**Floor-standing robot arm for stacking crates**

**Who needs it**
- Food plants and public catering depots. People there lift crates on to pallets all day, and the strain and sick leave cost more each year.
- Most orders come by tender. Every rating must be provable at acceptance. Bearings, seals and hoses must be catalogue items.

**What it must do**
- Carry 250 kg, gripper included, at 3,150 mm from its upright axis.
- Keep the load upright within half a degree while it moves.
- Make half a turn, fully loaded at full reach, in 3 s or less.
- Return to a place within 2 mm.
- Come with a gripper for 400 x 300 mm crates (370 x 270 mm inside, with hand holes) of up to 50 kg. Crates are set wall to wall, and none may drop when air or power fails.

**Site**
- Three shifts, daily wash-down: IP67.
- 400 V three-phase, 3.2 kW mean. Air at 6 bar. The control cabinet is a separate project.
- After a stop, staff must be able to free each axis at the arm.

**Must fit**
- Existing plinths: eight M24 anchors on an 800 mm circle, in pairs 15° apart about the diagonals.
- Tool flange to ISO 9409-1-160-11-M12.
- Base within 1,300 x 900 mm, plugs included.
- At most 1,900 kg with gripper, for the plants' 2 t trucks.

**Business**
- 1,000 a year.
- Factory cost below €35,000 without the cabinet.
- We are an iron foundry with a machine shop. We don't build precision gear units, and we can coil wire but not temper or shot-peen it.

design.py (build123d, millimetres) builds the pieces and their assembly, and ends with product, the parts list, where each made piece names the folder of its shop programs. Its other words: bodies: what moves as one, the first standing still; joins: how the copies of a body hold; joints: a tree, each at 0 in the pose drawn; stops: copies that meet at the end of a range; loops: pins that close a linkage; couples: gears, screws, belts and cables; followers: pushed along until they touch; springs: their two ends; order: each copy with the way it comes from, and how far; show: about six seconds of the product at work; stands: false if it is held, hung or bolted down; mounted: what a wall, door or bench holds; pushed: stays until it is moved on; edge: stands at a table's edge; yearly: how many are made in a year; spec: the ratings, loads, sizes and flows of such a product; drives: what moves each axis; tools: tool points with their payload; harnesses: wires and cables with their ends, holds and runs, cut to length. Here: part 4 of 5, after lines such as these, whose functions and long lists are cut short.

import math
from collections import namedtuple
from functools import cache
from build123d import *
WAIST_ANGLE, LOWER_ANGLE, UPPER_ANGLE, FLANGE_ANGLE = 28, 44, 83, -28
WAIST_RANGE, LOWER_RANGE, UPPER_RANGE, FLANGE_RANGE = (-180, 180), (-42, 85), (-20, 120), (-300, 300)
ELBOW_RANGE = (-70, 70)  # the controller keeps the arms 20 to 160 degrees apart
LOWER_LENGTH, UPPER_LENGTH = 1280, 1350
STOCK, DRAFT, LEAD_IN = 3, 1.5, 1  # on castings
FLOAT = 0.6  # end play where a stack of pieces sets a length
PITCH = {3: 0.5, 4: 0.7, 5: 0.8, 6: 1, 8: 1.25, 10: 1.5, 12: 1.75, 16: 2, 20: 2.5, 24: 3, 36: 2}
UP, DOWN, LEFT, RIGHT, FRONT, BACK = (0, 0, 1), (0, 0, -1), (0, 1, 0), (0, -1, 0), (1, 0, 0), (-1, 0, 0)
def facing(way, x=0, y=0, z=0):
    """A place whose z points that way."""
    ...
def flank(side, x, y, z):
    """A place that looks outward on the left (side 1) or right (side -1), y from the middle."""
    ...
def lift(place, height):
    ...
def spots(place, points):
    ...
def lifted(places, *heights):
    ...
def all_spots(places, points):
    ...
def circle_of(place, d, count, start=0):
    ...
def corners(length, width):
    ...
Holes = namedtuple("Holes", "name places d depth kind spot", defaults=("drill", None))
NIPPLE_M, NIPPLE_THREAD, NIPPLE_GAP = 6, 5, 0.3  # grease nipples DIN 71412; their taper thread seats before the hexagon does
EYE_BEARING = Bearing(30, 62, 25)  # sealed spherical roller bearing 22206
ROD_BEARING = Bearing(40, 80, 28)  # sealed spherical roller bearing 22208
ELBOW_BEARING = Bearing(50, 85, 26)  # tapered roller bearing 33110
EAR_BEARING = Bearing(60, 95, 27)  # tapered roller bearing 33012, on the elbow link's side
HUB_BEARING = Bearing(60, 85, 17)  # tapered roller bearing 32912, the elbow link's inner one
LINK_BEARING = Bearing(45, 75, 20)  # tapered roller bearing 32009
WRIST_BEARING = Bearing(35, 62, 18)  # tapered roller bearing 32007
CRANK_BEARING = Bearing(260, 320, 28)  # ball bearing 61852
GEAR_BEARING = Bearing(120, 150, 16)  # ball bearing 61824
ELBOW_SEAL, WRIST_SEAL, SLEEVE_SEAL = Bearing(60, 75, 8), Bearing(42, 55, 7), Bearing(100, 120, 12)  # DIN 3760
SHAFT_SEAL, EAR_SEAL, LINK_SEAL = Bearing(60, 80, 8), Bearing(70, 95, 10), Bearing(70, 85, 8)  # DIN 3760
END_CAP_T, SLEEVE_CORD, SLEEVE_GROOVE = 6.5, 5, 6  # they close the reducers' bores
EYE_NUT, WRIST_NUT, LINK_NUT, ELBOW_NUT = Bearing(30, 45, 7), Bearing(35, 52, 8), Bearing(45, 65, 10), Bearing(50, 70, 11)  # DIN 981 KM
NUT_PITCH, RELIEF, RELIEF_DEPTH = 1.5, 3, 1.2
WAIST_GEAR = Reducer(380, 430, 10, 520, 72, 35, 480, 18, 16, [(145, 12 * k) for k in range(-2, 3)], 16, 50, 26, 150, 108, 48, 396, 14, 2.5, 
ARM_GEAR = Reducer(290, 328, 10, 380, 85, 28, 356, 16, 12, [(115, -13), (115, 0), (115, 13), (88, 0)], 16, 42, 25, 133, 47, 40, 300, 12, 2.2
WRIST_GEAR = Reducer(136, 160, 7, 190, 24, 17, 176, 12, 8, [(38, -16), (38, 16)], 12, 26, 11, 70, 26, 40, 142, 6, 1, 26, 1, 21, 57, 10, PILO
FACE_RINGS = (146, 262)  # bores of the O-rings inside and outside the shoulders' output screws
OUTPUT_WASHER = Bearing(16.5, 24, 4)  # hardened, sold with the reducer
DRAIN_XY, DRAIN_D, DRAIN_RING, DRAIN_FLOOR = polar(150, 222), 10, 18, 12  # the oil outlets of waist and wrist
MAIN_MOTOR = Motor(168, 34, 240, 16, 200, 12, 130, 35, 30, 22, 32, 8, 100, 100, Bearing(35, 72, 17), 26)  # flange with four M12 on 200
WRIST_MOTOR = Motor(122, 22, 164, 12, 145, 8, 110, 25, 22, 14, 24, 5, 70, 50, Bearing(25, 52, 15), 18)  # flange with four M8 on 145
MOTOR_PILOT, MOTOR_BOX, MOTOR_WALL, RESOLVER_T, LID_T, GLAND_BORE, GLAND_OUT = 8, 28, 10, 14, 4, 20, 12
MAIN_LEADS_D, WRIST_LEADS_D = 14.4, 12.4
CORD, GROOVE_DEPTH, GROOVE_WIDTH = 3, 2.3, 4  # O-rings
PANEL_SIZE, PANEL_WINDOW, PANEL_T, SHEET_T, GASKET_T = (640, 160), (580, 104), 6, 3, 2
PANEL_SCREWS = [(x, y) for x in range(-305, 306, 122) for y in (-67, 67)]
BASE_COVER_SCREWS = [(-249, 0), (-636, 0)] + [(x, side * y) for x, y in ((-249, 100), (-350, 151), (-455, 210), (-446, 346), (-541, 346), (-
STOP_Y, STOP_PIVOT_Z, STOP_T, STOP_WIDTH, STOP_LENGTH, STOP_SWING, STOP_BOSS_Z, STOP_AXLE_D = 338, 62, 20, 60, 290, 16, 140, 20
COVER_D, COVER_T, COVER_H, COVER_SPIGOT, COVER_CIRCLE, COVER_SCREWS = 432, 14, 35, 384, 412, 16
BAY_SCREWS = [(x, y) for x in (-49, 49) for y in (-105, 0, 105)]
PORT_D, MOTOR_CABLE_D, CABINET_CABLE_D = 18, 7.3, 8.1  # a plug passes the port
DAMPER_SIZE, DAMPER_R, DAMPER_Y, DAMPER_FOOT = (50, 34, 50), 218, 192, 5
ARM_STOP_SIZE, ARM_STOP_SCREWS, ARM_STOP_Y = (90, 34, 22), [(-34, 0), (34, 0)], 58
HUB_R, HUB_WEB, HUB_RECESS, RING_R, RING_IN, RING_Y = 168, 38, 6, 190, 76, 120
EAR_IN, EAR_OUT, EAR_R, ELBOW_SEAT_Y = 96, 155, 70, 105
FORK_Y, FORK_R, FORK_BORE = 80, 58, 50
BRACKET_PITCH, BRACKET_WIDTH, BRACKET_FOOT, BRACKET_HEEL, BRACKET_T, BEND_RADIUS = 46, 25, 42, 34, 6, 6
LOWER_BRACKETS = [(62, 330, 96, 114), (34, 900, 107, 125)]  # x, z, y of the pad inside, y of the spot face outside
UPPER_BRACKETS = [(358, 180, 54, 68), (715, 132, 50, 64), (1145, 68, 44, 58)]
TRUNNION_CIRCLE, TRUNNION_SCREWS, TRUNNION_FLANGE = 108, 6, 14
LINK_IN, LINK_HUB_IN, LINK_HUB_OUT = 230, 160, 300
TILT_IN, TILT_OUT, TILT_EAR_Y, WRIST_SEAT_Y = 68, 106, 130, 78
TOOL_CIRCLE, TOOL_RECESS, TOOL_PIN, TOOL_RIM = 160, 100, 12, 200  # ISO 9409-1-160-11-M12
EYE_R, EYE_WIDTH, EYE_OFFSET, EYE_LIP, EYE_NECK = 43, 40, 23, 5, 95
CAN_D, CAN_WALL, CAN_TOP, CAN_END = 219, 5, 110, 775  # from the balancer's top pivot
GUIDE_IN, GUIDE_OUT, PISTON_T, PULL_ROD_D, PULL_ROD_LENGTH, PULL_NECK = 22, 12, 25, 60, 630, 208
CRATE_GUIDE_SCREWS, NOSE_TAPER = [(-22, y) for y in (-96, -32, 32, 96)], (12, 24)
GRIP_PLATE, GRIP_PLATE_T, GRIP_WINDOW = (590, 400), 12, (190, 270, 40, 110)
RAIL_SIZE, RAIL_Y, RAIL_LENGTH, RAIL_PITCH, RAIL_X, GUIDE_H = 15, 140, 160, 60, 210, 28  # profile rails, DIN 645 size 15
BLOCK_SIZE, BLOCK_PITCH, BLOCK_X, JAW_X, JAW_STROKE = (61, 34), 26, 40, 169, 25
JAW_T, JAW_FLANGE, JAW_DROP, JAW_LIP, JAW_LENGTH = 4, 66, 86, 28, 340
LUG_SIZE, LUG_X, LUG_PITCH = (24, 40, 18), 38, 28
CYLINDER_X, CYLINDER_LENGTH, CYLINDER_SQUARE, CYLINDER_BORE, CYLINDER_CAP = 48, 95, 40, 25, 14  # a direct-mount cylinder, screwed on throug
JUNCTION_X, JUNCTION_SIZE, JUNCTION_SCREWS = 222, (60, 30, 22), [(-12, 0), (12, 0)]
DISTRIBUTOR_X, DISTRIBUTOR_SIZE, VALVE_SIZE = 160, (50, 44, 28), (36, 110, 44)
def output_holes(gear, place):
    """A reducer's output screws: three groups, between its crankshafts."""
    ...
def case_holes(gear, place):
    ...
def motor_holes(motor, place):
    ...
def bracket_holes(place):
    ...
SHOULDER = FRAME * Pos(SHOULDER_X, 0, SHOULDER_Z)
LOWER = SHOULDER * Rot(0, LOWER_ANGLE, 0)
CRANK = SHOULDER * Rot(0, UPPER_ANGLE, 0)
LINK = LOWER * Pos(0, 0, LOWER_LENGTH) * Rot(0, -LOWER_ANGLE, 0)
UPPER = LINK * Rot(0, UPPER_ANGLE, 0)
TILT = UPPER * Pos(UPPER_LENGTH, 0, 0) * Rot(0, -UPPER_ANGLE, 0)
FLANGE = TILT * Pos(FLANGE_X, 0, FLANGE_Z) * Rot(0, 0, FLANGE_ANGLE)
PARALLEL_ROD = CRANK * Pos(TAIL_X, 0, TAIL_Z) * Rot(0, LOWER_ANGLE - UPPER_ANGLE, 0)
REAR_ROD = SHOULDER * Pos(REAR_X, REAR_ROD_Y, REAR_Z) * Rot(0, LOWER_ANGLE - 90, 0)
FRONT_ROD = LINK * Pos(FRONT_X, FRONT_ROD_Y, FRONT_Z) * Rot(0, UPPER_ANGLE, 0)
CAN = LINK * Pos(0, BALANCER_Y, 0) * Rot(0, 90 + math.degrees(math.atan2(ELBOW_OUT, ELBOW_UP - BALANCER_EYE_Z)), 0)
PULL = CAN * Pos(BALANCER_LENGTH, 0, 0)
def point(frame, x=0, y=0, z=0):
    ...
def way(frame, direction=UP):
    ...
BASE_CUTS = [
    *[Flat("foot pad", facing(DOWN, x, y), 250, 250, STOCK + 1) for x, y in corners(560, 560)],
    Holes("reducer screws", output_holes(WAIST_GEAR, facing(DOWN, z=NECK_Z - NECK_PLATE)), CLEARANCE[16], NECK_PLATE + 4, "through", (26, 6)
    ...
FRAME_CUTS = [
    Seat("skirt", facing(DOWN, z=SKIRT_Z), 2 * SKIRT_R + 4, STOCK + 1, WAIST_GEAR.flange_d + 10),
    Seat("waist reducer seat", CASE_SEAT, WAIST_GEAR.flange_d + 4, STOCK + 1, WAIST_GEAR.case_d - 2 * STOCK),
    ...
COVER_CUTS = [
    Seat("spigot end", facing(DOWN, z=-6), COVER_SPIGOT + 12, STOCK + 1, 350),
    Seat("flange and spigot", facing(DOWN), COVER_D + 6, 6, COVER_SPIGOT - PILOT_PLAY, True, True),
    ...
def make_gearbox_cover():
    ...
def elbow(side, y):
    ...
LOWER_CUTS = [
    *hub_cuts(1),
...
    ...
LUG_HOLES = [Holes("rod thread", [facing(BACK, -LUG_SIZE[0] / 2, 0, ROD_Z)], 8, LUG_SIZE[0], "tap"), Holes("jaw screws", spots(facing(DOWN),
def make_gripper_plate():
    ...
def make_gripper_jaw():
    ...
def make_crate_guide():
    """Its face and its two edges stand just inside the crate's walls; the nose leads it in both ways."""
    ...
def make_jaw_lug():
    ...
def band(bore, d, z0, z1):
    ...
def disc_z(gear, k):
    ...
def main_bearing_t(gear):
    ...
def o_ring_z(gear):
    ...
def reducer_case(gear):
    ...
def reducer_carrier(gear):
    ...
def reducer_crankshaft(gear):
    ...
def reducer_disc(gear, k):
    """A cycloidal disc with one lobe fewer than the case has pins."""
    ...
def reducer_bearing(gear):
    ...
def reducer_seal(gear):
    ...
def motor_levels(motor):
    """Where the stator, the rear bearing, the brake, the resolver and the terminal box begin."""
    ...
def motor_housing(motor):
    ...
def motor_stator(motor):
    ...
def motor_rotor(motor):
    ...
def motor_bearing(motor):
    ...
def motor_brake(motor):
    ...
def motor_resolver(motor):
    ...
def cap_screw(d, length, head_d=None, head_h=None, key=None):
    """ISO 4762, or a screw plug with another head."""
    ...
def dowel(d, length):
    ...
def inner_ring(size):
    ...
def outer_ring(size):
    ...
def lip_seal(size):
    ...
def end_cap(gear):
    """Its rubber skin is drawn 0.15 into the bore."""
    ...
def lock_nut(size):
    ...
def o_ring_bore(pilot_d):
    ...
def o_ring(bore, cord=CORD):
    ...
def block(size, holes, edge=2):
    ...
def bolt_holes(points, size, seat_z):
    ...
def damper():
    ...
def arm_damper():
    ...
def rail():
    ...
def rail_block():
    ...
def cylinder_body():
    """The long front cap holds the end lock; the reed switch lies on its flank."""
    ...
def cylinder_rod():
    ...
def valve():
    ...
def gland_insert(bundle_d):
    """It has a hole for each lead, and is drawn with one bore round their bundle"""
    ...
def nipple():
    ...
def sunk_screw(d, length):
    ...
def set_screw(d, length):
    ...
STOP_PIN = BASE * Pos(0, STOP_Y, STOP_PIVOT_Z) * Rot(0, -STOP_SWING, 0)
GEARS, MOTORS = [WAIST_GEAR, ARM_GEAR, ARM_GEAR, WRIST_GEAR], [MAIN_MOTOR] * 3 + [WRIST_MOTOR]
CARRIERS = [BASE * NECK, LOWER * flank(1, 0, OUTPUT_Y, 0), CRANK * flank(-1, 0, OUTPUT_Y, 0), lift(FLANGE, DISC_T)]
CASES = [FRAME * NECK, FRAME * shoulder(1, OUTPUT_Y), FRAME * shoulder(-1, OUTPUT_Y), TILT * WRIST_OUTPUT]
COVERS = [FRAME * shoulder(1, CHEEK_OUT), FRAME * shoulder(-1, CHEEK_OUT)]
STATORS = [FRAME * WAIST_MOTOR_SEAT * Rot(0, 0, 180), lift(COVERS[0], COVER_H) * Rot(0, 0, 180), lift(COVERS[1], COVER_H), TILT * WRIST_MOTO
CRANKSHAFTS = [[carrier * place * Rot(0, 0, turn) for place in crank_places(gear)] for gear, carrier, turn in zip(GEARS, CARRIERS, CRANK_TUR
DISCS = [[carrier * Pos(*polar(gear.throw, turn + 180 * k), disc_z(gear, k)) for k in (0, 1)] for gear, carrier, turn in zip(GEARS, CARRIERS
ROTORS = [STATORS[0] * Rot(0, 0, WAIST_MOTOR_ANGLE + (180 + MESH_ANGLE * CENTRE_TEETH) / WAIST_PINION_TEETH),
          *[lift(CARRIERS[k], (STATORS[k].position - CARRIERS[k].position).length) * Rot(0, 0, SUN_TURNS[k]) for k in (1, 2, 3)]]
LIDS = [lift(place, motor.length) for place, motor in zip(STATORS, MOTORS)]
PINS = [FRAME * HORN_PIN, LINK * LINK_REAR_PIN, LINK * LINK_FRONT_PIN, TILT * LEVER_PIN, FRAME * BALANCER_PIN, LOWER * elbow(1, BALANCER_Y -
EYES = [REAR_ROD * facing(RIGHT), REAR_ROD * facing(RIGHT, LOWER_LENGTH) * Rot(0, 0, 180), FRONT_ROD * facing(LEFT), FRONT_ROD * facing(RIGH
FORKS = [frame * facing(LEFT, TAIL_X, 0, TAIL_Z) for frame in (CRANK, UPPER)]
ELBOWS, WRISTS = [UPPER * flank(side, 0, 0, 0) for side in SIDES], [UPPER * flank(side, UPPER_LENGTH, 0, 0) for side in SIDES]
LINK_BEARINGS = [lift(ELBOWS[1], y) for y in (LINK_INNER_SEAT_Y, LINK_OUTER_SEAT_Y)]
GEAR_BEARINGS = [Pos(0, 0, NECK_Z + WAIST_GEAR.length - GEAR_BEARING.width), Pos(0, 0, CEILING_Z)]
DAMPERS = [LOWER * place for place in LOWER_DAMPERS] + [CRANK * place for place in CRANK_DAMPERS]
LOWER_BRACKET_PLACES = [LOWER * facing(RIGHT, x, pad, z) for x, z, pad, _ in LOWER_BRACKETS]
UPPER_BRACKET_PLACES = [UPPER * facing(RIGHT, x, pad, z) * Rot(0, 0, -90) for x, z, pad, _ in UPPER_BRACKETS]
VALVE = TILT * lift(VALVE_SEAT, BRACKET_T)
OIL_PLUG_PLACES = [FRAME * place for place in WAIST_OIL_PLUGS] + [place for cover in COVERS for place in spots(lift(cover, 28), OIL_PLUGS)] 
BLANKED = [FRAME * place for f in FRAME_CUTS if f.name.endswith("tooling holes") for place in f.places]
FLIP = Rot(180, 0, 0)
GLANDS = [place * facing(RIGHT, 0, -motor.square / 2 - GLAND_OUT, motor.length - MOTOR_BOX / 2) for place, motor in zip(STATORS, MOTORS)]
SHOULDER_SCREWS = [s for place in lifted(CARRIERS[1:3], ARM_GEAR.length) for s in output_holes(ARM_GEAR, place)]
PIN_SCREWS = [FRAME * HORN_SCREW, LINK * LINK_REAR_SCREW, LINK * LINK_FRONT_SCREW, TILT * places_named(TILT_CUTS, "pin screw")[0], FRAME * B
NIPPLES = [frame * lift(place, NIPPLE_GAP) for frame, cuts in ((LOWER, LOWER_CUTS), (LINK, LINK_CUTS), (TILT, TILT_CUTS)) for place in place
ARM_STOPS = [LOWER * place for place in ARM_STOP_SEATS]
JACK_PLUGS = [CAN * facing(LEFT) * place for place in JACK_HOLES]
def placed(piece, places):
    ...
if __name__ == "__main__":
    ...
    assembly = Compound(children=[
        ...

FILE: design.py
        *placed(o_ring(o_ring_bore(ARM_GEAR.case_d)), lifted(CASES[1:3], o_ring_z(ARM_GEAR))),  # Shoulder O-ring
        *placed(end_cap(ARM_GEAR), CARRIERS[1:3]),  # Shoulder end cap
        *placed(cap_screw(16, 160), lifted(SHOULDER_SCREWS, OUTPUT_WASHER.width)),  # Shoulder output screw
        *placed(band(*OUTPUT_WASHER[:2], 0, OUTPUT_WASHER.width), SHOULDER_SCREWS),  # Shoulder output washer
        *placed(o_ring(FACE_RINGS[0]), lifted(CARRIERS[1:3], GROOVE_DEPTH - CORD / 2)),  # Inner hub O-ring
        *placed(o_ring(FACE_RINGS[1]), lifted(CARRIERS[1:3], GROOVE_DEPTH - CORD / 2)),  # Outer hub O-ring
        *placed(cap_screw(12, 45), [s for place in lifted(CASES[1:3], ARM_GEAR.flange_z + ARM_GEAR.flange_t) for s in case_holes(ARM_GEAR, place)]),  # Shoulder case screw
        *placed(make_gearbox_cover(), COVERS),  # Gearbox cover
        *placed(o_ring(COVER_SPIGOT + 5), lifted(COVERS, GROOVE_DEPTH - CORD / 2)),  # Cover O-ring
        *placed(cap_screw(10, 30), [s for place in lifted(COVERS, COVER_T) for s in circle_of(place, COVER_CIRCLE, COVER_SCREWS, 180 / COVER_SCREWS)]),  # Gearbox cover screw
        *placed(cap_screw(16, 12, 22, 5, 8), OIL_PLUG_PLACES),  # Oil plug

        *placed(motor_housing(MAIN_MOTOR), STATORS[:3]),  # Main motor housing
        *placed(motor_stator(MAIN_MOTOR), STATORS[:3]),  # Main motor stator
        *placed(motor_rotor(MAIN_MOTOR), ROTORS[:3]),  # Main motor rotor
        *placed(motor_bearing(MAIN_MOTOR), lifted(STATORS[:3], 0, motor_levels(MAIN_MOTOR)[1])),  # Main motor bearing
        *placed(motor_brake(MAIN_MOTOR), STATORS[:3]),  # Main motor brake
        *placed(motor_resolver(MAIN_MOTOR), STATORS[:3]),  # Main motor resolver
        *placed(o_ring(o_ring_bore(MAIN_MOTOR.pilot_d)), lifted(STATORS[:3], -4.5)),  # Main motor O-ring
        *placed(o_ring(MAIN_MOTOR.square - 2 * MOTOR_WALL + 2.5, 2), lifted(LIDS[:3], -0.5)),  # Main lid O-ring
        *placed(make_main_motor_lid(), LIDS[:3]),  # Main motor lid
        *placed(gland_insert(MAIN_LEADS_D), GLANDS[:3]),  # Main gland insert
        *placed(cap_screw(12, 30), [s for place in lifted(STATORS[:3], MAIN_MOTOR.flange_t) for s in motor_holes(MAIN_MOTOR, place)]),  # Main motor screw
        ROTORS[0] * make_waist_pinion(),  # Waist pinion-1
        *placed(make_shoulder_pinion(), ROTORS[1:3]),  # Shoulder pinion
        *placed(dowel(MAIN_MOTOR.pin_d, 32), [place * facing(FRONT, -16, 0, cross_pin_z(MAIN_MOTOR)) for place in ROTORS[:3]]),  # Main pinion pin
        *placed(cap_screw(5, 12), [s for place, motor in zip(LIDS, MOTORS) for s in spots(lift(place, LID_T), lid_screws(motor))]),  # Lid screw

        LOWER * make_lower_arm(),  # Lower arm-1
        CRANK * make_parallel_arm(),  # Parallel arm-1
        CRANK * facing(LEFT, y=-RING_Y) * inner_ring(CRANK_BEARING),  # Parallel arm bearing inner ring-1
        LOWER * facing(LEFT, y=-RING_Y) * outer_ring(CRANK_BEARING),  # Parallel arm bearing outer ring-1
        *placed(damper(), DAMPERS),  # Damper
        *placed(cap_screw(8, 16), lifted(DAMPERS, DAMPER_FOOT)),  # Damper screw
        *placed(arm_damper(), ARM_STOPS),  # Arm damper
        *placed(cap_screw(6, 16), all_spots(lifted(ARM_STOPS, DAMPER_FOOT), ARM_STOP_SCREWS)),  # Arm damper screw
        *placed(make_lower_arm_bracket(), LOWER_BRACKET_PLACES),  # Lower arm bracket
        *placed(cap_screw(6, 25), [s for x, z, _, out in LOWER_BRACKETS for s in bracket_holes(LOWER * flank(1, x, out, z))]),  # Lower bracket screw
        PARALLEL_ROD * make_parallel_rod(),  # Parallel rod-1
        *placed(inner_ring(ROD_BEARING), lifted(FORKS, -ROD_BEARING.width / 2)),  # Rod bearing inner ring

        *placed(outer_ring(ROD_BEARING), lifted(FORKS, -ROD_BEARING.width / 2)),  # Rod bearing outer ring
        *placed(make_retaining_ring(), FORKS),  # Retaining ring
        *placed(make_rod_collar(), [fork * turn for fork in FORKS for turn in (Pos(), FLIP)]),  # Rod collar
        *placed(make_fork_pin(), FORKS),  # Fork pin
        *placed(make_fork_bush(), [fork * FLIP for fork in FORKS]),  # Fork bush
        *placed(cap_screw(12, 30), [lift(fork * FLIP, FORK_Y + FLOAT + 5) for fork in FORKS]),  # Fork screw

        UPPER * make_upper_arm(),  # Upper arm-1
        *placed(make_upper_arm_bracket(), UPPER_BRACKET_PLACES),  # Upper arm bracket
        *placed(cap_screw(6, 20), [s for x, z, _, out in UPPER_BRACKETS for s in bracket_holes(UPPER * flank(1, x, out, z) * Rot(0, 0, 90))]),  # Upper bracket screw
        ELBOWS[1] * make_elbow_shaft(),  # Elbow shaft-1
        ELBOWS[0] * make_elbow_spacer(),  # Elbow spacer-1
        lift(ELBOWS[0], EAR_IN + 0.5) * lip_seal(ELBOW_SEAL),  # Elbow seal-1
        lift(ELBOWS[0], ELBOW_SEAT_Y) * inner_ring(ELBOW_BEARING),  # Elbow bearing inner ring-1
        lift(ELBOWS[0], ELBOW_SEAT_Y) * outer_ring(ELBOW_BEARING),  # Elbow bearing outer ring-1
        lift(ELBOWS[0], ELBOW_NUT_Y) * lock_nut(ELBOW_NUT),  # Elbow nut-1
        lift(ELBOWS[1], EAR_IN + 0.5) * lip_seal(SHAFT_SEAL),  # Shaft seal-1
        lift(ELBOWS[1], ELBOW_SEAT_Y) * inner_ring(EAR_BEARING),  # Ear bearing inner ring-1
        lift(ELBOWS[1], ELBOW_SEAT_Y) * outer_ring(EAR_BEARING),  # Ear bearing outer ring-1
        *placed(nipple(), NIPPLES),  # Grease nipple

        LINK * make_elbow_link(),  # Elbow link-1
        ELBOWS[1] * make_link_spacer(),  # Link spacer-1
        lift(ELBOWS[1], EAR_OUT - LEAD_IN) * FLIP * lip_seal(EAR_SEAL),  # Ear seal-1
        lift(ELBOWS[1], LINK_HUB_IN + LEAD_IN) * lip_seal(LINK_SEAL),  # Link seal-1
        LINK_BEARINGS[0] * inner_ring(HUB_BEARING),  # Link hub bearing inner ring-1
        LINK_BEARINGS[0] * outer_ring(HUB_BEARING),  # Link hub bearing outer ring-1
        LINK_BEARINGS[1] * inner_ring(LINK_BEARING),  # Link bearing inner ring-1
        LINK_BEARINGS[1] * outer_ring(LINK_BEARING),  # Link bearing outer ring-1
        lift(ELBOWS[1], LINK_NUT_Y) * lock_nut(LINK_NUT),  # Link nut-1
        lift(ELBOWS[1], LINK_HUB_OUT) * make_link_cap(),  # Link cap-1
        REAR_ROD * facing(FRONT, EYE_NECK) * make_rear_rod(),  # Rear rod-1
        FRONT_ROD * facing(FRONT, EYE_NECK) * make_front_rod(),  # Front rod-1
        *placed(make_rod_eye(), EYES),  # Rod eye
        *placed(make_rod_pin(), PINS[:5]),  # Rod pin
        *placed(sunk_screw(12, 35), PIN_SCREWS),  # Pin screw
        *placed(make_thrust_washer(), PINS),  # Thrust washer
        *placed(inner_ring(EYE_BEARING), lifted(PINS, EYE_COLLAR)),  # Eye bearing inner ring
        *placed(outer_ring(EYE_BEARING), lifted(PINS, EYE_COLLAR)),  # Eye bearing outer ring
        *placed(lock_nut(EYE_NUT), lifted(PINS, EYE_COLLAR + EYE_BEARING.width)),  # Eye nut
        *placed(make_eye_cap(), lifted(PINS, EYE_OFFSET + EYE_WIDTH / 2)),  # Eye cap
        *placed(set_screw(8, 6), lifted(PINS, EYE_OFFSET + EYE_WIDTH / 2 + CAP_HEIGHT)),  # Cap plug

        LOWER * elbow(1, EAR_OUT) * make_balancer_trunnion(),  # Balancer trunnion-1
        *placed(cap_screw(10, 30), circle_of(LOWER * elbow(1, EAR_OUT + TRUNNION_FLANGE), TRUNNION_CIRCLE, TRUNNION_SCREWS)),  # Trunnion screw
        CAN * facing(LEFT) * make_balancer_head(),  # Balancer head-1
        CAN * facing(FRONT, CAN_TOP) * make_balancer_tube(),  # Balancer tube-1
        CAN * facing(FRONT, CAN_END) * make_balancer_end(),  # Balancer end-1
        CAN * facing(FRONT, CAN_END) * make_guide_bush(),  # Guide bush-1
        CAN * facing(BACK, CAN_END + GUIDE_OUT - 1) * lip_seal(WIPER),  # Rod wiper seal-1
        CAN * facing(FRONT, PISTON_X) * make_balancer_piston(),  # Balancer piston-1
        CAN * facing(FRONT, PISTON_X + PISTON_LAND) * band(*WEAR_RING[:2], 0, WEAR_RING.width),  # Piston guide ring-1
        *placed(set_screw(12, 10), JACK_PLUGS),  # Balancer plug
        CAN * facing(BACK, PISTON_X) * cap_screw(20, 60),  # Piston screw-1
        CAN * facing(FRONT, PISTON_X + PISTON_T) * make_outer_spring(),  # Outer spring-1
        CAN * facing(FRONT, PISTON_X + PISTON_T + SPRING_STEP) * make_inner_spring(),  # Inner spring-1
        PULL * facing(BACK, -PULL_NECK) * make_pull_rod(),  # Pull rod-1
        PULL * facing(FRONT, 24 - PULL_NECK) * band(0, 24, -50, 0),  # Eye stud-1
        PULL * facing(LEFT) * Rot(0, 0, 180) * make_balancer_eye(),  # Balancer eye-1

        TILT * make_tilt_housing(),  # Tilt housing-1
        WRISTS[0] * make_wrist_shaft(),  # Wrist shaft-1
        WRISTS[1] * make_wrist_spacer(),  # Wrist spacer-1
        *placed(lip_seal(WRIST_SEAL), lifted(WRISTS, TILT_IN + 1)),  # Wrist pivot seal
        *placed(inner_ring(WRIST_BEARING), lifted(WRISTS, WRIST_SEAT_Y)),  # Wrist bearing inner ring
        *placed(outer_ring(WRIST_BEARING), lifted(WRISTS, WRIST_SEAT_Y)),  # Wrist bearing outer ring
        *placed(lock_nut(WRIST_NUT), lifted(WRISTS, WRIST_NUT_Y)),  # Wrist nut
        *placed(make_wrist_cap(), lifted(WRISTS, TILT_EAR_Y)),  # Wrist cap
        CASES[3] * reducer_case(WRIST_GEAR),  # Wrist reducer case-1
        CARRIERS[3] * reducer_carrier(WRIST_GEAR),  # Wrist reducer carrier-1
        *placed(reducer_crankshaft(WRIST_GEAR), CRANKSHAFTS[3]),  # Wrist crankshaft
        DISCS[3][0] * reducer_disc(WRIST_GEAR, 0),  # Wrist cycloid disc A-1
        DISCS[3][1] * reducer_disc(WRIST_GEAR, 1),  # Wrist cycloid disc B-1
        *placed(reducer_bearing(WRIST_GEAR), lifted(CASES[3:], WRIST_GEAR.plate - main_bearing_t(WRIST_GEAR), disc_z(WRIST_GEAR, 2))),  # Wrist main bearing
        lift(CASES[3], WRIST_GEAR.case_z) * reducer_seal(WRIST_GEAR),  # Wrist output seal-1
        lift(CASES[3], o_ring_z(WRIST_GEAR)) * o_ring(o_ring_bore(WRIST_GEAR.case_d)),  # Wrist O-ring-1
        *placed(cap_screw(8, 30), case_holes(WRIST_GEAR, TILT * lift(WRIST_CASE_SEAT, WRIST_GEAR.flange_t))),  # Wrist case screw
        *placed(cap_screw(8, 8, 12, 3, 4), [TILT * place for place in WRIST_OIL_PLUGS]),  # Wrist oil plug
        STATORS[3] * motor_housing(WRIST_MOTOR),  # Wrist motor housing-1
        STATORS[3] * motor_stator(WRIST_MOTOR),  # Wrist motor stator-1
        ROTORS[3] * motor_rotor(WRIST_MOTOR),  # Wrist motor rotor-1
        *placed(motor_bearing(WRIST_MOTOR), lifted(STATORS[3:], 0, motor_levels(WRIST_MOTOR)[1])),  # Wrist motor bearing
        STATORS[3] * motor_brake(WRIST_MOTOR),  # Wrist motor brake-1
        STATORS[3] * motor_resolver(WRIST_MOTOR),  # Wrist motor resolver-1
        lift(STATORS[3], -4.5) * o_ring(o_ring_bore(WRIST_MOTOR.pilot_d)),  # Wrist motor O-ring-1
        lift(LIDS[3], -0.5) * o_ring(WRIST_MOTOR.square - 2 * MOTOR_WALL + 2.5, 2),  # Wrist lid O-ring-1
        LIDS[3] * make_wrist_motor_lid(),  # Wrist motor lid-1
        GLANDS[3] * gland_insert(WRIST_LEADS_D),  # Wrist gland insert-1
        *placed(cap_screw(8, 20), motor_holes(WRIST_MOTOR, lift(STATORS[3], WRIST_MOTOR.flange_t))),  # Wrist motor screw
        ROTORS[3] * make_wrist_pinion(),  # Wrist pinion-1
        ROTORS[3] * facing(FRONT, -12, 0, cross_pin_z(WRIST_MOTOR)) * dowel(WRIST_MOTOR.pin_d, 24),  # Wrist pinion pin-1
        FLANGE * make_turning_disc(),  # Turning disc-1
        *placed(cap_screw(12, 30), [FLANGE * place for place in DISC_SCREWS]),  # Wrist output screw
        TILT * VALVE_SEAT * make_valve_plate(),  # Valve plate-1
        *placed(cap_screw(6, 12), spots(VALVE, VALVE_SCREWS)),  # Valve plate screw
        VALVE * valve(),  # Gripper valve-1
        *placed(cap_screw(4, 45), spots(lift(VALVE, VALVE_GRIP), VALVE_BODY_SCREWS)),  # Valve screw

        lift(FLANGE, -GRIP_PLATE_T) * make_gripper_plate(),  # Gripper plate-1
        FLANGE * make_centring_ring(),  # Centring ring-1
        FLANGE * lift(TOOL_HOLES[0], -13) * dowel(TOOL_PIN, 24),  # Tool dowel-1
        *placed(cap_screw(12, 30), [FLANGE * place for place in lifted(TOOL_HOLES[1::2], GRIP_PLATE_T)]),  # Tool screw
        *placed(rail(), [FLANGE * place for place in RAILS]),  # Guide rail
        *placed(rail_block(), [FLANGE * place for place in BLOCKS]),  # Guide block
        *placed(cap_screw(4, 20), [FLANGE * place for place in all_spots(lifted(RAILS, 10), RAIL_SCREWS)]),  # Rail screw
        *placed(make_gripper_jaw(), [FLANGE * place for place in JAWS]),  # Gripper jaw
        *placed(cap_screw(4, 10), [FLANGE * place * FLIP for place in all_spots(lifted(JAWS, -JAW_T), JAW_BLOCK_SCREWS)]),  # Block screw
        *placed(make_jaw_lug(), [FLANGE * place * Pos(LUG_X, 0, 0) for place in JAWS]),  # Jaw lug
        *placed(cap_screw(5, 12), [FLANGE * place * FLIP for place in all_spots(lifted(JAWS, -JAW_T), JAW_LUG_SCREWS)]),  # Lug screw
        *placed(cylinder_body(), [FLANGE * place for place in CYLINDERS]),  # Cylinder body
        *placed(cylinder_rod(), [FLANGE * place * facing(FRONT, CYLINDER_CAP + JAW_STROKE, 0, CYLINDER_SQUARE / 2) for place in CYLINDERS]),  # Cylinder rod
        *placed(cap_screw(4, 45), [FLANGE * place for place in all_spots(lifted(CYLINDERS, CYLINDER_SQUARE - 5), CYLINDER_SCREWS)]),  # Cylinder screw
        FLANGE * DISTRIBUTOR * block(DISTRIBUTOR_SIZE, [bolt_holes(DISTRIBUTOR_SCREWS, 4, 10)]),  # Air distributor-1
        *placed(cap_screw(4, 20), spots(FLANGE * lift(DISTRIBUTOR, 10), DISTRIBUTOR_SCREWS)),  # Distributor screw
        FLANGE * JUNCTION * block(JUNCTION_SIZE, [bolt_holes(JUNCTION_SCREWS, 4, 10)]),  # Sensor junction-1
        *placed(cap_screw(4, 20), spots(FLANGE * lift(JUNCTION, 10), JUNCTION_SCREWS)),  # Junction screw
        *placed(make_crate_guide(), [FLANGE * place for place in CRATE_GUIDES]),  # Crate guide
        *placed(cap_screw(6, 14), [FLANGE * place * FLIP for place in all_spots(lifted(CRATE_GUIDES, -JAW_T), CRATE_GUIDE_SCREWS)]),  # Crate guide screw
    ])


# ================================================================ the list of pieces
WHITE, STEEL, ZINC, BLACK, RUBBER = "#f1efe8 paint", "steel", "zinc steel", "blackened steel", "black rubber"
IRON, CAST_STEEL, SHAFT_STEEL, MILD, WELDABLE = "ductile iron", "cast steel", "alloy steel 42CrMo4", "mild steel S235", "structural steel S355"  # EN-GJS-500-7; 42CrMo4 is bought tempered
GEAR_STEEL, ALUMINIUM, GASKET = "case-hardening steel 16MnCr5", "aluminium 6061-T6", "rubber NBR"


def thread(place, d, depth, male=False, pitch=None):
    return {"male": male, "d": d, "pitch": pitch or PITCH[d], "from": point(place), "to": point(place, z=-depth)}


def tapped(features):
    return [thread(place, f.d, f.depth) for f in features if isinstance(f, Holes) and f.kind == "tap" for place in f.places]


def cut_threads(piece):
    ends = [piece.start + sum(step[1] for step in piece.steps[:k + 1]) for k in range(len(piece.steps))]
    return [thread(Pos(0, 0, z), step[0], step[1], True, step[2]) for step, z in zip(piece.steps, ends) if len(step) == 3]


BRACKET_HOLES = [Holes("screw threads", bracket_holes(facing(DOWN)), 6, BRACKET_T, "tap")]
MADE = [
    ("Base", IRON, WHITE, tapped(BASE_CUTS)), ("Frame", IRON, WHITE, tapped(FRAME_CUTS)), ("Gearbox cover", IRON, WHITE, tapped(COVER_CUTS)),
    ("Lower arm", IRON, WHITE, tapped(LOWER_CUTS)), ("Parallel arm", IRON, WHITE, tapped(CRANK_CUTS)), ("Parallel rod", IRON, WHITE, []),
    ("Upper arm", IRON, WHITE, tapped(UPPER_CUTS)), ("Elbow link", IRON, WHITE, tapped(LINK_CUTS)), ("Tilt housing", IRON, WHITE, tapped(TILT_CUTS)),
    ("Rod eye", CAST_STEEL, WHITE, []), ("Rear rod", WELDABLE, WHITE, []), ("Front rod", WELDABLE, WHITE, []),
    ("Balancer head", CAST_STEEL, WHITE, tapped(BALANCER_HEAD_CUTS)), ("Balancer eye", IRON, WHITE, tapped(BALANCER_EYE_CUTS)), ("Balancer tube", WELDABLE, WHITE, []), ("Balancer end", WELDABLE, WHITE, []),
    ("Balancer piston", "cast iron", STEEL, []), ("Guide bush", "phosphor bronze", "bronze", []), ("Pull rod", "hardened shaft steel", "chrome", tapped(PULL_ROD_HOLES)),
    ("Outer spring", "spring steel", BLACK, []), ("Inner spring", "spring steel", BLACK, []), ("Balancer trunnion", SHAFT_STEEL, WHITE, cut_threads(TRUNNION)),
    ("Rod pin", SHAFT_STEEL, BLACK, cut_threads(ROD_PIN) + tapped(ROD_PIN_HOLES)), ("Eye cap", MILD, WHITE, tapped(EYE_CAP_HOLES)), ("Elbow shaft", SHAFT_STEEL, BLACK, cut_threads(ELBOW_SHAFT)),
    ("Elbow spacer", SHAFT_STEEL, BLACK, []), ("Link spacer", MILD, BLACK, []), ("Link cap", MILD, WHITE, []),
    ("Wrist shaft", SHAFT_STEEL, BLACK, cut_threads(WRIST_SHAFT)), ("Wrist cap", MILD, WHITE, []), ("Fork pin", SHAFT_STEEL, WHITE, tapped(FORK_PIN_HOLES)), ("Fork bush", SHAFT_STEEL, WHITE, []),
    ("Cable sleeve", WELDABLE, BLACK, []), ("Turning disc", "steel C45", BLACK, tapped(DISC_HOLES)), ("Stop pin", "wear steel 450 HB", ZINC, []),
    ("Waist pinion", GEAR_STEEL, STEEL, []), ("Shoulder pinion", GEAR_STEEL, STEEL, []), ("Wrist pinion", GEAR_STEEL, STEEL, []),
    ("Base cover", MILD, WHITE, []), ("Bay cover", MILD, WHITE, []), ("Main motor lid", ALUMINIUM, WHITE, []), ("Wrist motor lid", ALUMINIUM, WHITE, []),
    ("Connector plate", MILD, ZINC, tapped(PANEL_HOLES) + [thread(Pos(x, 0, PANEL_T), d, PANEL_T, pitch=INLET_PITCH) for x, d in ROUND_INLETS]),
    ("Base cover gasket", GASKET, RUBBER, []), ("Connector gasket", GASKET, RUBBER, []), ("Bay gasket", GASKET, RUBBER, []),
    ("Waist bracket", MILD, ZINC, []), ("Lower arm bracket", MILD, ZINC, tapped(BRACKET_HOLES)), ("Upper arm bracket", MILD, ZINC, tapped(BRACKET_HOLES)),
    ("Measurement board", "FR4", "green plastic", []), ("Brake release board", "FR4", "green plastic", []),
    ("Valve plate", MILD, ZINC, tapped(VALVE_PLATE_HOLES)), ("Gripper plate", ALUMINIUM, "aluminium", tapped(GRIP_PLATE_CUTS)), ("Centring ring", MILD, BLACK, []),
    ("Gripper jaw", "stainless steel 304", "stainless steel", []), ("Jaw lug", ALUMINIUM, "aluminium", tapped(LUG_HOLES)), ("Retaining ring", MILD, BLACK, []),
    ("Stop axle", SHAFT_STEEL, BLACK, tapped(STOP_AXLE_HOLES)), ("Wrist spacer", SHAFT_STEEL, BLACK, []), ("Crate guide", "stainless steel 304", "stainless steel", []),
    ("Rod collar", "acetal (POM)", "white plastic", []), ("Thrust washer", "acetal (POM)", "white plastic", []),
]
# Cap screws are of class 12.9. All but the earth screw are set with thread lock, as are the shaft nuts, the pins' countersunk screws and the stud.
SCREWS = {"Socket screw": "M4x10", "Cover screw": "M6x16", "Waist bracket screw": "M6x12", "Waist output screw": "M16x55", "Waist case screw": "M16x60", "Board screw": "M3x8",
          "Shoulder output screw": "M16x160", "Shoulder case screw": "M12x45", "Damper screw": "M8x16", "Piston screw": "M20x60", "Wrist case screw": "M8x30",
          "Wrist output screw": "M12x30", "Valve plate screw": "M6x12", "Valve screw": "M4x45", "Tool screw": "M12x30", "Rail screw": "M4x20", "Block screw": "M4x10",
          "Lug screw": "M5x12", "Cylinder screw": "M4x45", "Distributor screw": "M4x20", "Earth screw": "M6x12", "Arm damper screw": "M6x16", "Junction screw": "M4x20", "Crate guide screw": "M6x14"}
PAINTED_SCREWS = {"Gearbox cover screw": "M10x30", "Main motor screw": "M12x30", "Lid screw": "M5x12", "Lower bracket screw": "M6x25", "Upper bracket screw": "M6x20",
                  "Fork screw": "M12x30", "Trunnion screw": "M10x30", "Wrist motor screw": "M8x20"}


def bought(name, grams, finish=STEEL, material="steel", threads=()):
    return {"bought": name, "grams": grams, "finish": finish, "material": material, "threads": list(threads)}


def reducer_pieces(kind, gear, name, grams):
    holes = [thread(place, gear.out_m, 2 * gear.out_m - 1) for place in output_holes(gear, facing(DOWN)) if gear is not ARM_GEAR]
    holes += [thread(facing(DOWN), 16, DRAIN_FLOOR)] * (gear is WRIST_GEAR)
    shares = {"reducer case": 0.29, "crankshaft": 0.017, "cycloid disc A": 0.09, "cycloid disc B": 0.09, "main bearing": 0.02}
    return {**{f"{kind} {part}": bought(name, round(share * grams), WHITE if part == "reducer case" else STEEL) for part, share in shares.items()},
            f"{kind} reducer carrier": bought(name, round(0.437 * grams), threads=holes), f"{kind} output seal": bought(name, round(0.002 * grams), RUBBER, "rubber FKM")}


def motor_pieces(kind, motor, name, grams):
    shares = {"stator": 0.28, "rotor": 0.28, "bearing": 0.01, "brake": 0.08, "resolver": 0.01}
    return {**{f"{kind} motor {part}": bought(name, round(share * grams), "copper" if part in ("stator", "resolver") else STEEL) for part, share in shares.items()},
            f"{kind} motor housing": bought(name, round(0.33 * grams), WHITE, "aluminium", [thread(place, 5, 12) for place in spots(Pos(0, 0, motor.length), lid_screws(motor))]),
            f"{kind} motor O-ring": {"bought": f"ORING {o_ring_bore(motor.pilot_d)}x{CORD}"}, f"{kind} lid O-ring": {"bought": f"ORING {motor.square - 2 * MOTOR_WALL + 2.5}x2"}}


def bearing_pieces(kind, name, size, grams):
    return {f"{kind} bearing {which} ring": bought(f"{name}, {size.bore} x {size.d} x {size.width}", grams / 2) for which in ("inner", "outer")}


def nut_piece(size, grams):
    return bought(f"shaft nut KM{size.bore // 5}, M{size.bore}x{NUT_PITCH}", grams, threads=[thread(facing(DOWN), size.bore, size.width, pitch=NUT_PITCH)])


def seal_piece(size, grams, name="radial lip seal"):
    return bought(f"{name} {size.bore} x {size.d} x {size.width}, NBR", grams, RUBBER, GASKET)


def inlet_piece(name, d, grams):
    return bought(name, grams, "nickel", "brass", [thread(Pos(), d, 12, True, INLET_PITCH)])


BUTTON = "sealed push button 12 mm, IP67, 28 V DC 5 A, 3 A inductive, with panel seal and solder pins"
CYLINDER = f"pneumatic cylinder, bore {CYLINDER_BORE}, stroke {JAW_STROKE}, 6 bar, with a spring end lock for the extended rod and a reed switch"
PIECES = {
    **{name: {"folder": name.lower().replace(" ", "_"), "material": material, "finish": finish, "threads": threads} for name, material, finish, threads in MADE},
    **{name: {"bought": f"ISO4762 {size}"} for name, size in SCREWS.items()},
    **{name: {"bought": f"ISO4762 {size}", "finish": WHITE} for name, size in PAINTED_SCREWS.items()},
    **reducer_pieces("Waist", WAIST_GEAR, "hollow cycloidal reducer RV-500C, 4900 N m, with main bearings", 145000),
    **reducer_pieces("Shoulder", ARM_GEAR, "cycloidal reducer RV-550E, ratio 201, 5400 N m, with main bearings", 68000),
    **reducer_pieces("Wrist", WRIST_GEAR, "cycloidal reducer RV-100N, ratio 110, 1000 N m, with main bearings", 11000),
    "Centre gear": bought("hollow cycloidal reducer RV-500C, 4900 N m, with main bearings", 12000),
    **{f"{kind} O-ring": {"bought": f"ORING {o_ring_bore(gear.case_d)}x{CORD}"} for kind, gear in (("Waist", WAIST_GEAR), ("Shoulder", ARM_GEAR), ("Wrist", WRIST_GEAR))},
    "Cover O-ring": {"bought": f"ORING {COVER_SPIGOT + 5}x{CORD}"},
    **motor_pieces("Main", MAIN_MOTOR, "AC servo motor 400 V 5 kW, 32 N m, peak 80 N m, top speed 3500 rpm, with resolver, thermistor and 24 V brake of 50 N m", 27000),
    **motor_pieces("Wrist", WRIST_MOTOR, "AC servo motor 400 V 1.5 kW, 7 N m, peak 18 N m, top speed 4500 rpm, with resolver, thermistor and 24 V brake of 12 N m", 7000),
    **bearing_pieces("Eye", "sealed spherical roller bearing 22206", EYE_BEARING, 340), **bearing_pieces("Rod", "sealed spherical roller bearing 22208", ROD_BEARING, 570),
    **bearing_pieces("Elbow", "tapered roller bearing 33110", ELBOW_BEARING, 590), **bearing_pieces("Link", "tapered roller bearing 32009", LINK_BEARING, 340),
    **bearing_pieces("Wrist", "tapered roller bearing 32007", WRIST_BEARING, 220), **bearing_pieces("Parallel arm", "sealed ball bearing 61852", CRANK_BEARING, 4800),
    **bearing_pieces("Centre gear", "ball bearing 61824", GEAR_BEARING, 650),
    **bearing_pieces("Ear", "tapered roller bearing 33012", EAR_BEARING, 710), **bearing_pieces("Link hub", "tapered roller bearing 32912", HUB_BEARING, 300),
    "Eye nut": nut_piece(EYE_NUT, 43), "Wrist nut": nut_piece(WRIST_NUT, 53), "Link nut": nut_piece(LINK_NUT, 120), "Elbow nut": nut_piece(ELBOW_NUT, 150),
    "Elbow seal": seal_piece(ELBOW_SEAL, 25), "Wrist pivot seal": seal_piece(WRIST_SEAL, 14), "Sleeve seal": seal_piece(SLEEVE_SEAL, 60), "Rod wiper seal": seal_piece(WIPER, 15, "rod wiper seal"),
    "Main pinion pin": bought("coiled spring pin ISO 8748 8x32", 9), "Wrist pinion pin": bought("coiled spring pin ISO 8748 5x24", 3), "Tool dowel": {"bought": "ISO2338 12x24"},
    "Eye stud": {"bought": "ROD M24x50"}, "Gasket washer": {"bought": "ISO7089 M6"}, "Sleeve O-ring": {"bought": f"ORING {SLEEVE_SEAL.bore}x{SLEEVE_CORD}"},
    "Standoff": bought(f"blind self-clinching standoff M3x{STANDOFF_L}", 1.5, threads=[thread(Pos(0, 0, STANDOFF_L), 3, 9.5)]),
    "Ear seal": seal_piece(EAR_SEAL, 35), "Link seal": seal_piece(LINK_SEAL, 25), "Blanking plug": bought("knurled drive plug 6.6 x 8", 2, WHITE),
    "Shoulder end cap": bought(f"rubber-covered end cap {ARM_GEAR.bore} x {END_CAP_T}, NBR", 12, RUBBER, GASKET), "Shaft seal": seal_piece(SHAFT_SEAL, 28),
    **{f"{name} O-ring": {"bought": f"ORING {bore}x{CORD}"} for name, bore in zip(("Inner hub", "Outer hub", "Drain"), (*FACE_RINGS, DRAIN_RING))},
    "Shoulder output washer": bought("hardened washer 16.5 x 24 x 4", 7), "Pin screw": {"bought": "ISO10642 M12x35", "finish": WHITE}, "Cap plug": {"bought": "ISO4026 M8x6", "finish": WHITE},
    "Grease nipple": bought("grease nipple DIN 71412 A M6", 3, ZINC, threads=[thread(Pos(), NIPPLE_M, NIPPLE_THREAD, True)]),
    "Balancer plug": bought("set screw ISO 4026 M12x10 with sealing patch", 6, WHITE, threads=[thread(Pos(), 12, 10, True)]),

    "Piston guide ring": {**bought("piston guide strip 15 x 1.5, PTFE with bronze, cut to length", 45, "brown plastic", "PTFE"), "flexible": True},
    "Sleeve end bell": bought("conduit end bell for a bore of 88, PA6", 60, "black plastic", "PA6"),
    "Drain fitting": bought("push-in fitting M16 for 10 mm hose, with bonded seal", 40, "nickel", "brass", [thread(Pos(), 16, 12, True)]),
    "Oil drain coupling": inlet_piece("self-closing bulkhead drain coupling for 10 mm hose", 16, 45),
    **{f"{kind} gland insert": bought(f"split multi-hole gland insert 20, {holes}", 3, RUBBER, GASKET) for kind, holes in (("Main", "4 x 4.8 and 1 x 7.3"), ("Wrist", "2 x 7.3"))},
    "Brake button": bought(BUTTON, 7, "black plastic", "aluminium", [thread(Pos(), BUTTON_D, 9, True, BUTTON_PITCH)]),
    "Button nut": bought("ring nut M12x0.75", 2, "nickel", "brass", [thread(Pos(0, 0, -SHEET_T), BUTTON_D, BUTTON_NUT.width, pitch=BUTTON_PITCH)]),
    "Sensor junction": bought("sensor junction box, two M8 sockets in series", 45, "black plastic", "plastic"),
    "Oil plug": bought("magnetic screw plug M16 with bonded seal", 28, WHITE, threads=[thread(Pos(), 16, 12, True)]),
    "Wrist oil plug": bought("screw plug M8 with bonded seal", 5, WHITE, threads=[thread(Pos(), 8, 8, True)]),
    **{name: bought("polyurethane buffer {} x {} x {} with a steel foot".format(*size), grams, WHITE, "polyurethane") for name, size, grams in (("Damper", DAMPER_SIZE, 140), ("Arm damper", ARM_STOP_SIZE, 170))},
    "Power socket": bought("modular heavy-duty panel socket size 24 B, 24 poles 690 V 40 A, with a sealed rear hood and a seal round each wire", 480, "grey paint", "aluminium"),
    "Signal socket": inlet_piece("M23 panel socket, 12 poles", 20, 70), "Valve socket": inlet_piece("M12 panel socket, 5 poles", 16, 30), "Air inlet": inlet_piece("bulkhead push-in fitting for 8 mm hose", 16, 35),
    "Backup battery": bought("lithium backup battery 3.6 V 2.6 Ah with protection and lead", 25, "blue plastic", "plastic"),
    **{name: bought(f"ribbed split cable grommet {PORT_D}, for a cable of {d}", 3, RUBBER, GASKET) for name, d in (("Bay grommet", MOTOR_CABLE_D), ("Large bay grommet", CABINET_CABLE_D))},
    "Gripper valve": bought("5/2 double-solenoid valve 24 V 2 W, detented, with a sensor input and push-in fittings", 380, "grey paint", "aluminium"),
    "Air distributor": bought("two-way air distributor block with push-in fittings", 140, "aluminium", "aluminium"),
    "Guide rail": bought("profile rail guide size 15", 230),
    "Guide block": bought("profile rail guide size 15", 180, threads=[thread(place, 4, 8) for place in spots(Pos(0, 0, GUIDE_H), corners(BLOCK_PITCH, BLOCK_PITCH))]),
    "Cylinder body": bought(CYLINDER, 290, "aluminium", "aluminium"),
    "Cylinder rod": bought(CYLINDER, 80, threads=[thread(Pos(0, 0, CYLINDER_ROD_LENGTH + 16), 8, 16, True)]),
}


# ================================================================ bodies, joins and joints
def of(name, first=1, last=None):
    """The copies of a piece from first to last."""
    return [f"{name}-{k}" for k in range(first, (last or first) + 1)]


def each(number, *names):
    return [f"{name}-{number}" for name in names]


def rings(kind, n=1):
    return each(n, f"{kind} bearing inner ring", f"{kind} bearing outer ring")


# For each axis: its reducer's and its motor's kind and number, and the bodies of the reducer's case and carrier.
Drive = namedtuple("Drive", "gear n motor m case_body carrier_body")
DRIVES = [Drive("Waist", 1, "Main", 1, "frame", "base"), Drive("Shoulder", 1, "Main", 2, "frame", "lower arm"),
          Drive("Shoulder", 2, "Main", 3, "frame", "parallel arm"), Drive("Wrist", 1, "Wrist", 1, "tilt housing", "flange")]


def batch(name, count, n):
    return of(name, count * (n - 1) + 1, count * n)


def case_parts(d):
    return each(d.n, f"{d.gear} reducer case", f"{d.gear} output seal") + batch(f"{d.gear} main bearing", 2, d.n)


def reducer_unit(d):
    return case_parts(d) + each(d.n, f"{d.gear} reducer carrier", f"{d.gear} cycloid disc A", f"{d.gear} cycloid disc B") + batch(f"{d.gear} crankshaft", 3, d.n)


def stator_parts(d):
    return each(d.m, *[f"{d.motor} motor {part}" for part in ("housing", "stator", "brake", "resolver")]) + batch(f"{d.motor} motor bearing", 2, d.m)


def case_screws(k):
    return batch(f"{DRIVES[k].gear} case screw", GEARS[k].case_screws, DRIVES[k].n)


def output_screws(k):
    return batch(f"{DRIVES[k].gear} output screw", 3 * len(GEARS[k].out_group), DRIVES[k].n)


def pin_parts(n):
    return each(n, "Eye bearing inner ring", "Eye nut", "Thrust washer") + (each(n, "Rod pin", "Pin screw") if n < 6 else [])


def eye_parts(*numbers):
    return [copy for n in numbers for copy in each(n, "Eye bearing outer ring", "Eye cap", "Cap plug") + (of("Rod eye", n) if n < 5 else [])]


def fork_parts(n):
    return each(n, "Fork pin", "Fork bush", "Fork screw", "Rod bearing inner ring")


def jaw_parts(n):
    return each(n, "Gripper jaw", "Jaw lug", "Cylinder rod") + batch("Guide block", 2, n) + batch("Block screw", 8, n) + batch("Lug screw", 2, n)


def cover_parts(name, n):
    """The screws or washers of the base cover (1), the connector plate (2) or the bay cover (3)."""
    counts = [len(points) for points in (BASE_COVER_SCREWS, PANEL_SCREWS, BAY_SCREWS)]
    return of(name, sum(counts[:n - 1]) + 1, sum(counts[:n]))


BAY_GROMMETS, BRAKE_BUTTONS, BUTTON_NUTS = of("Bay grommet", 1, 4) + of("Large bay grommet"), of("Brake button", 1, len(BUTTONS)), of("Button nut", 1, len(BUTTONS))
BLANKING_PLUGS = of("Blanking plug", 1, len(BLANKED))
BODIES = {
    "base": [],
    "frame": each(1, "Frame", "Sleeve seal", "Bay gasket", "Bay cover", "Measurement board", "Brake release board", "Backup battery") + each(2, "Waist bracket", "Centre gear bearing outer ring")
    + of("Waist bracket screw", 3, 4) + cover_parts("Cover screw", 3) + cover_parts("Gasket washer", 3) + of("Standoff", 1, len(STANDOFFS)) + of("Board screw", 1, len(STANDOFFS)) + BAY_GROMMETS + BRAKE_BUTTONS + BUTTON_NUTS
    + of("Gearbox cover", 1, 2) + of("Cover O-ring", 1, 2) + of("Gearbox cover screw", 1, 2 * COVER_SCREWS) + of("Oil plug", 1, 8) + BLANKING_PLUGS + pin_parts(1) + pin_parts(5),
    "lower arm": each(1, "Lower arm", "Parallel arm bearing outer ring", "Ear seal", "Balancer trunnion") + of("Trunnion screw", 1, TRUNNION_SCREWS) + of("Lower bracket screw", 1, 4) + pin_parts(6)
    + each(1, "Elbow seal", "Elbow bearing outer ring", "Shaft seal", "Ear bearing outer ring") + of("Arm damper", 1, 3) + of("Arm damper screw", 1, 6)
    + [copy for n in (1, 2) for copy in each(n, "Damper", "Damper screw", "Lower arm bracket", "Grease nipple")],
    "parallel arm": each(1, "Parallel arm", "Parallel arm bearing inner ring") + of("Damper", 3, 4) + of("Damper screw", 3, 4) + fork_parts(1),
    "parallel rod": of("Parallel rod") + of("Rod bearing outer ring", 1, 2) + of("Retaining ring", 1, 2) + of("Rod collar", 1, 4),
    "upper arm": each(1, "Upper arm", "Elbow shaft", "Elbow spacer", "Elbow nut", "Link spacer", "Link nut", "Wrist shaft", "Wrist spacer") + of("Upper arm bracket", 1, 3) + of("Upper bracket screw", 1, 6) + fork_parts(2)
    + [f"{kind} bearing inner ring-1" for kind in ("Elbow", "Ear", "Link hub", "Link")] + of("Wrist bearing inner ring", 1, 2) + of("Wrist nut", 1, 2),
    "elbow link": each(1, "Elbow link", "Link seal", "Link cap", "Link hub bearing outer ring", "Link bearing outer ring") + of("Grease nipple", 3) + pin_parts(2) + pin_parts(3),
    "rear rod": of("Rear rod") + eye_parts(1, 2),
    "front rod": of("Front rod") + eye_parts(3, 4),
    "balancer": each(1, "Balancer head", "Balancer tube", "Balancer end", "Guide bush", "Rod wiper seal", "Outer spring", "Inner spring") + of("Balancer plug", 1, 2) + eye_parts(6),
    "balancer rod": each(1, "Pull rod", "Balancer piston", "Piston guide ring", "Piston screw", "Eye stud", "Balancer eye") + eye_parts(5),
    "tilt housing": each(1, "Tilt housing", "Valve plate", "Gripper valve") + of("Wrist oil plug", 1, 3) + of("Grease nipple", 4, 5) + pin_parts(4)
    + [copy for n in (1, 2) for copy in each(n, "Wrist pivot seal", "Wrist bearing outer ring", "Wrist cap", "Valve plate screw", "Valve screw")],
    "flange": each(1, "Turning disc", "Gripper plate", "Centring ring", "Tool dowel", "Air distributor") + of("Tool screw", 1, 6) + of("Guide rail", 1, 4) + of("Rail screw", 1, 12)
    + of("Cylinder body", 1, 2) + of("Cylinder screw", 1, 4) + of("Distributor screw", 1, 2) + of("Sensor junction") + of("Junction screw", 1, 2) + of("Crate guide", 1, 2) + of("Crate guide screw", 1, 8) + of("Oil plug", 9),
    "jaw 1": jaw_parts(1),
    "jaw 2": jaw_parts(2),
    "stop pin": of("Stop pin"),
    "centre gear": of("Centre gear") + of("Centre gear bearing inner ring", 1, 2),
}


def joined(how, *pairs):
    return [[a, b, how] for copies, b in pairs for a in copies]


EYE_HOLDERS = of("Rod eye", 1, 4) + ["Balancer eye-1", "Balancer head-1"]
JOINS = joined("weld", (of("Rod eye", 1, 2), "Rear rod-1"), (of("Rod eye", 3, 4), "Front rod-1"), (each(1, "Balancer head", "Balancer end"), "Balancer tube-1"))  # MAG, all round
# These two rings find their own depth as the screws are tightened, and retaining compound then sets them.
JOINS += joined("glue", (of("Centre gear bearing outer ring", 2), "Frame-1"), (of("Parallel arm bearing outer ring"), "Lower arm-1"))
# This ring is on the centre gear before it meets its seat, so it slides in, with retaining compound, and no force passes its balls.
JOINS += joined("glue", (of("Centre gear bearing outer ring"), "Waist reducer carrier-1"))
JOINS += joined("glue", (of("Sleeve end bell", 1, 2), "Cable sleeve-1"))  # polyurethane adhesive
JOINS += joined("solder", (BRAKE_BUTTONS, "Brake release board-1"))
# Dowels, lip seals and the centre gear's inner rings have their makers' fits and are drawn at nominal size; the standoffs are clinched
JOINS += joined(
    "press", (each(1, "Cable sleeve", "Stop axle"), "Base-1"), (of("Standoff", 1, len(STANDOFFS)), "Bay cover-1"),
    (["Rod pin-1", "Rod pin-5", "Sleeve seal-1", *BLANKING_PLUGS, *BAY_GROMMETS], "Frame-1"),
    (of("Centre gear bearing inner ring", 1, 2), "Centre gear-1"),
    (each(1, "Ear seal", "Elbow seal", "Shaft seal", "Elbow bearing outer ring", "Ear bearing outer ring"), "Lower arm-1"),
    *[(cover_parts("Gasket washer", n), f"{name} gasket-1") for n, name in enumerate(("Base cover", "Connector", "Bay"), 1)],
    *[(of("Rod collar", 2 * n - 1), f"Retaining ring-{n}") for n in (1, 2)], (["Rod collar-2", "Rod collar-4"], "Parallel rod-1"),
    (each(1, "Parallel arm bearing inner ring", "Fork pin"), "Parallel arm-1"), (of("Rod bearing outer ring", 1, 2) + of("Retaining ring", 1, 2), "Parallel rod-1"),
    *[(of("Rod bearing inner ring", n), f"Fork pin-{n}") for n in (1, 2)], (["Fork pin-2", "Elbow shaft-1"], "Upper arm-1"),
    (of("Elbow bearing inner ring"), "Elbow shaft-1"), (of("Wrist bearing inner ring"), "Wrist shaft-1"),
    (of("Rod pin", 2, 3) + each(1, "Link hub bearing outer ring", "Link bearing outer ring", "Link seal", "Link cap"), "Elbow link-1"),
    (of("Wrist pivot seal", 1, 2) + of("Wrist bearing outer ring", 1, 2) + of("Wrist cap", 1, 2) + of("Rod pin", 4), "Tilt housing-1"),
    (each(1, "Guide bush", "Rod wiper seal"), "Balancer end-1"), (of("Tool dowel"), "Turning disc-1"),
    *[(each(n, "Eye bearing outer ring", "Eye cap"), eye) for n, eye in enumerate(EYE_HOLDERS, 1)],
    *[(of("Eye bearing inner ring", n), pin) for n, pin in enumerate(of("Rod pin", 1, 5), 1)])


def hinge(name, on, moves, frame, direction=LEFT, **more):
    return {"name": name, "type": "hinge", "on": on, "moves": moves, "at": point(frame), "axis": way(frame, direction), **more}


def slide(name, on, moves, frame, **more):
    return {"name": name, "type": "slide", "on": on, "moves": moves, "at": point(frame), "axis": way(frame, FRONT), **more}


def travel(limits, angle):
    return [limit - angle for limit in limits]


JOINTS = [
    hinge("axis 1", "base", "frame", CARRIERS[0], UP, range=travel(WAIST_RANGE, WAIST_ANGLE)),
    hinge("axis 2", "frame", "lower arm", SHOULDER, range=travel(LOWER_RANGE, LOWER_ANGLE), after={"axis 3": sum(LOWER_RANGE) / 2 - UPPER_ANGLE}),
    hinge("axis 3", "frame", "parallel arm", SHOULDER, range=travel(UPPER_RANGE, UPPER_ANGLE), after={"axis 2": sum(UPPER_RANGE) / 2 - LOWER_ANGLE}),
    hinge("elbow", "lower arm", "upper arm", LINK, range=travel(ELBOW_RANGE, UPPER_ANGLE - LOWER_ANGLE)),
    hinge("wrist pivot", "upper arm", "tilt housing", TILT),
    hinge("axis 4", "tilt housing", "flange", CARRIERS[3], UP, range=travel(FLANGE_RANGE, FLANGE_ANGLE)),
    # The eyes of the rods and the balancer have spherical roller bearings, which also tilt a degree or two
    hinge("parallel rod foot", "parallel arm", "parallel rod", PARALLEL_ROD),
    hinge("link pivot", "upper arm", "elbow link", LINK * Pos(0, -LINK_IN, 0)),
    hinge("rear rod foot", "frame", "rear rod", REAR_ROD),
    hinge("front rod head", "elbow link", "front rod", FRONT_ROD),
    hinge("balancer pivot", "lower arm", "balancer", CAN),
    slide("balancer stroke", "balancer", "balancer rod", CAN * Pos(CAN_END, 0, 0)),
    *[slide(f"jaw {n}", "flange", f"jaw {n}", FLANGE * jaw, range=[-JAW_STROKE, 0]) for n, jaw in enumerate(JAWS, 1)],
    hinge("stop pin", "base", "stop pin", STOP_PIN, range=[0, 2 * STOP_SWING]),
    hinge("centre gear", "base", "centre gear", GEAR_BEARINGS[0], UP),
]
LOOPS = [{"between": bodies, "at": point(frame), "axis": way(frame, LEFT)} for bodies, frame in (
    (["parallel rod", "upper arm"], lift(PARALLEL_ROD, LOWER_LENGTH)), (["rear rod", "elbow link"], REAR_ROD * Pos(LOWER_LENGTH, 0, 0)),
    (["front rod", "tilt housing"], FRONT_ROD * Pos(UPPER_LENGTH, 0, 0)), (["balancer rod", "frame"], PULL))]
CENTRE_RATIO = -WAIST_GEAR.pins * WAIST_GEAR.planet / WAIST_GEAR.sun
COUPLES = [{"follows": "centre gear", "drive": "crankshaft 1a", "ratio": -WAIST_GEAR.planet / WAIST_GEAR.sun, "between": ["Centre gear-1", "Waist crankshaft-1"]}]
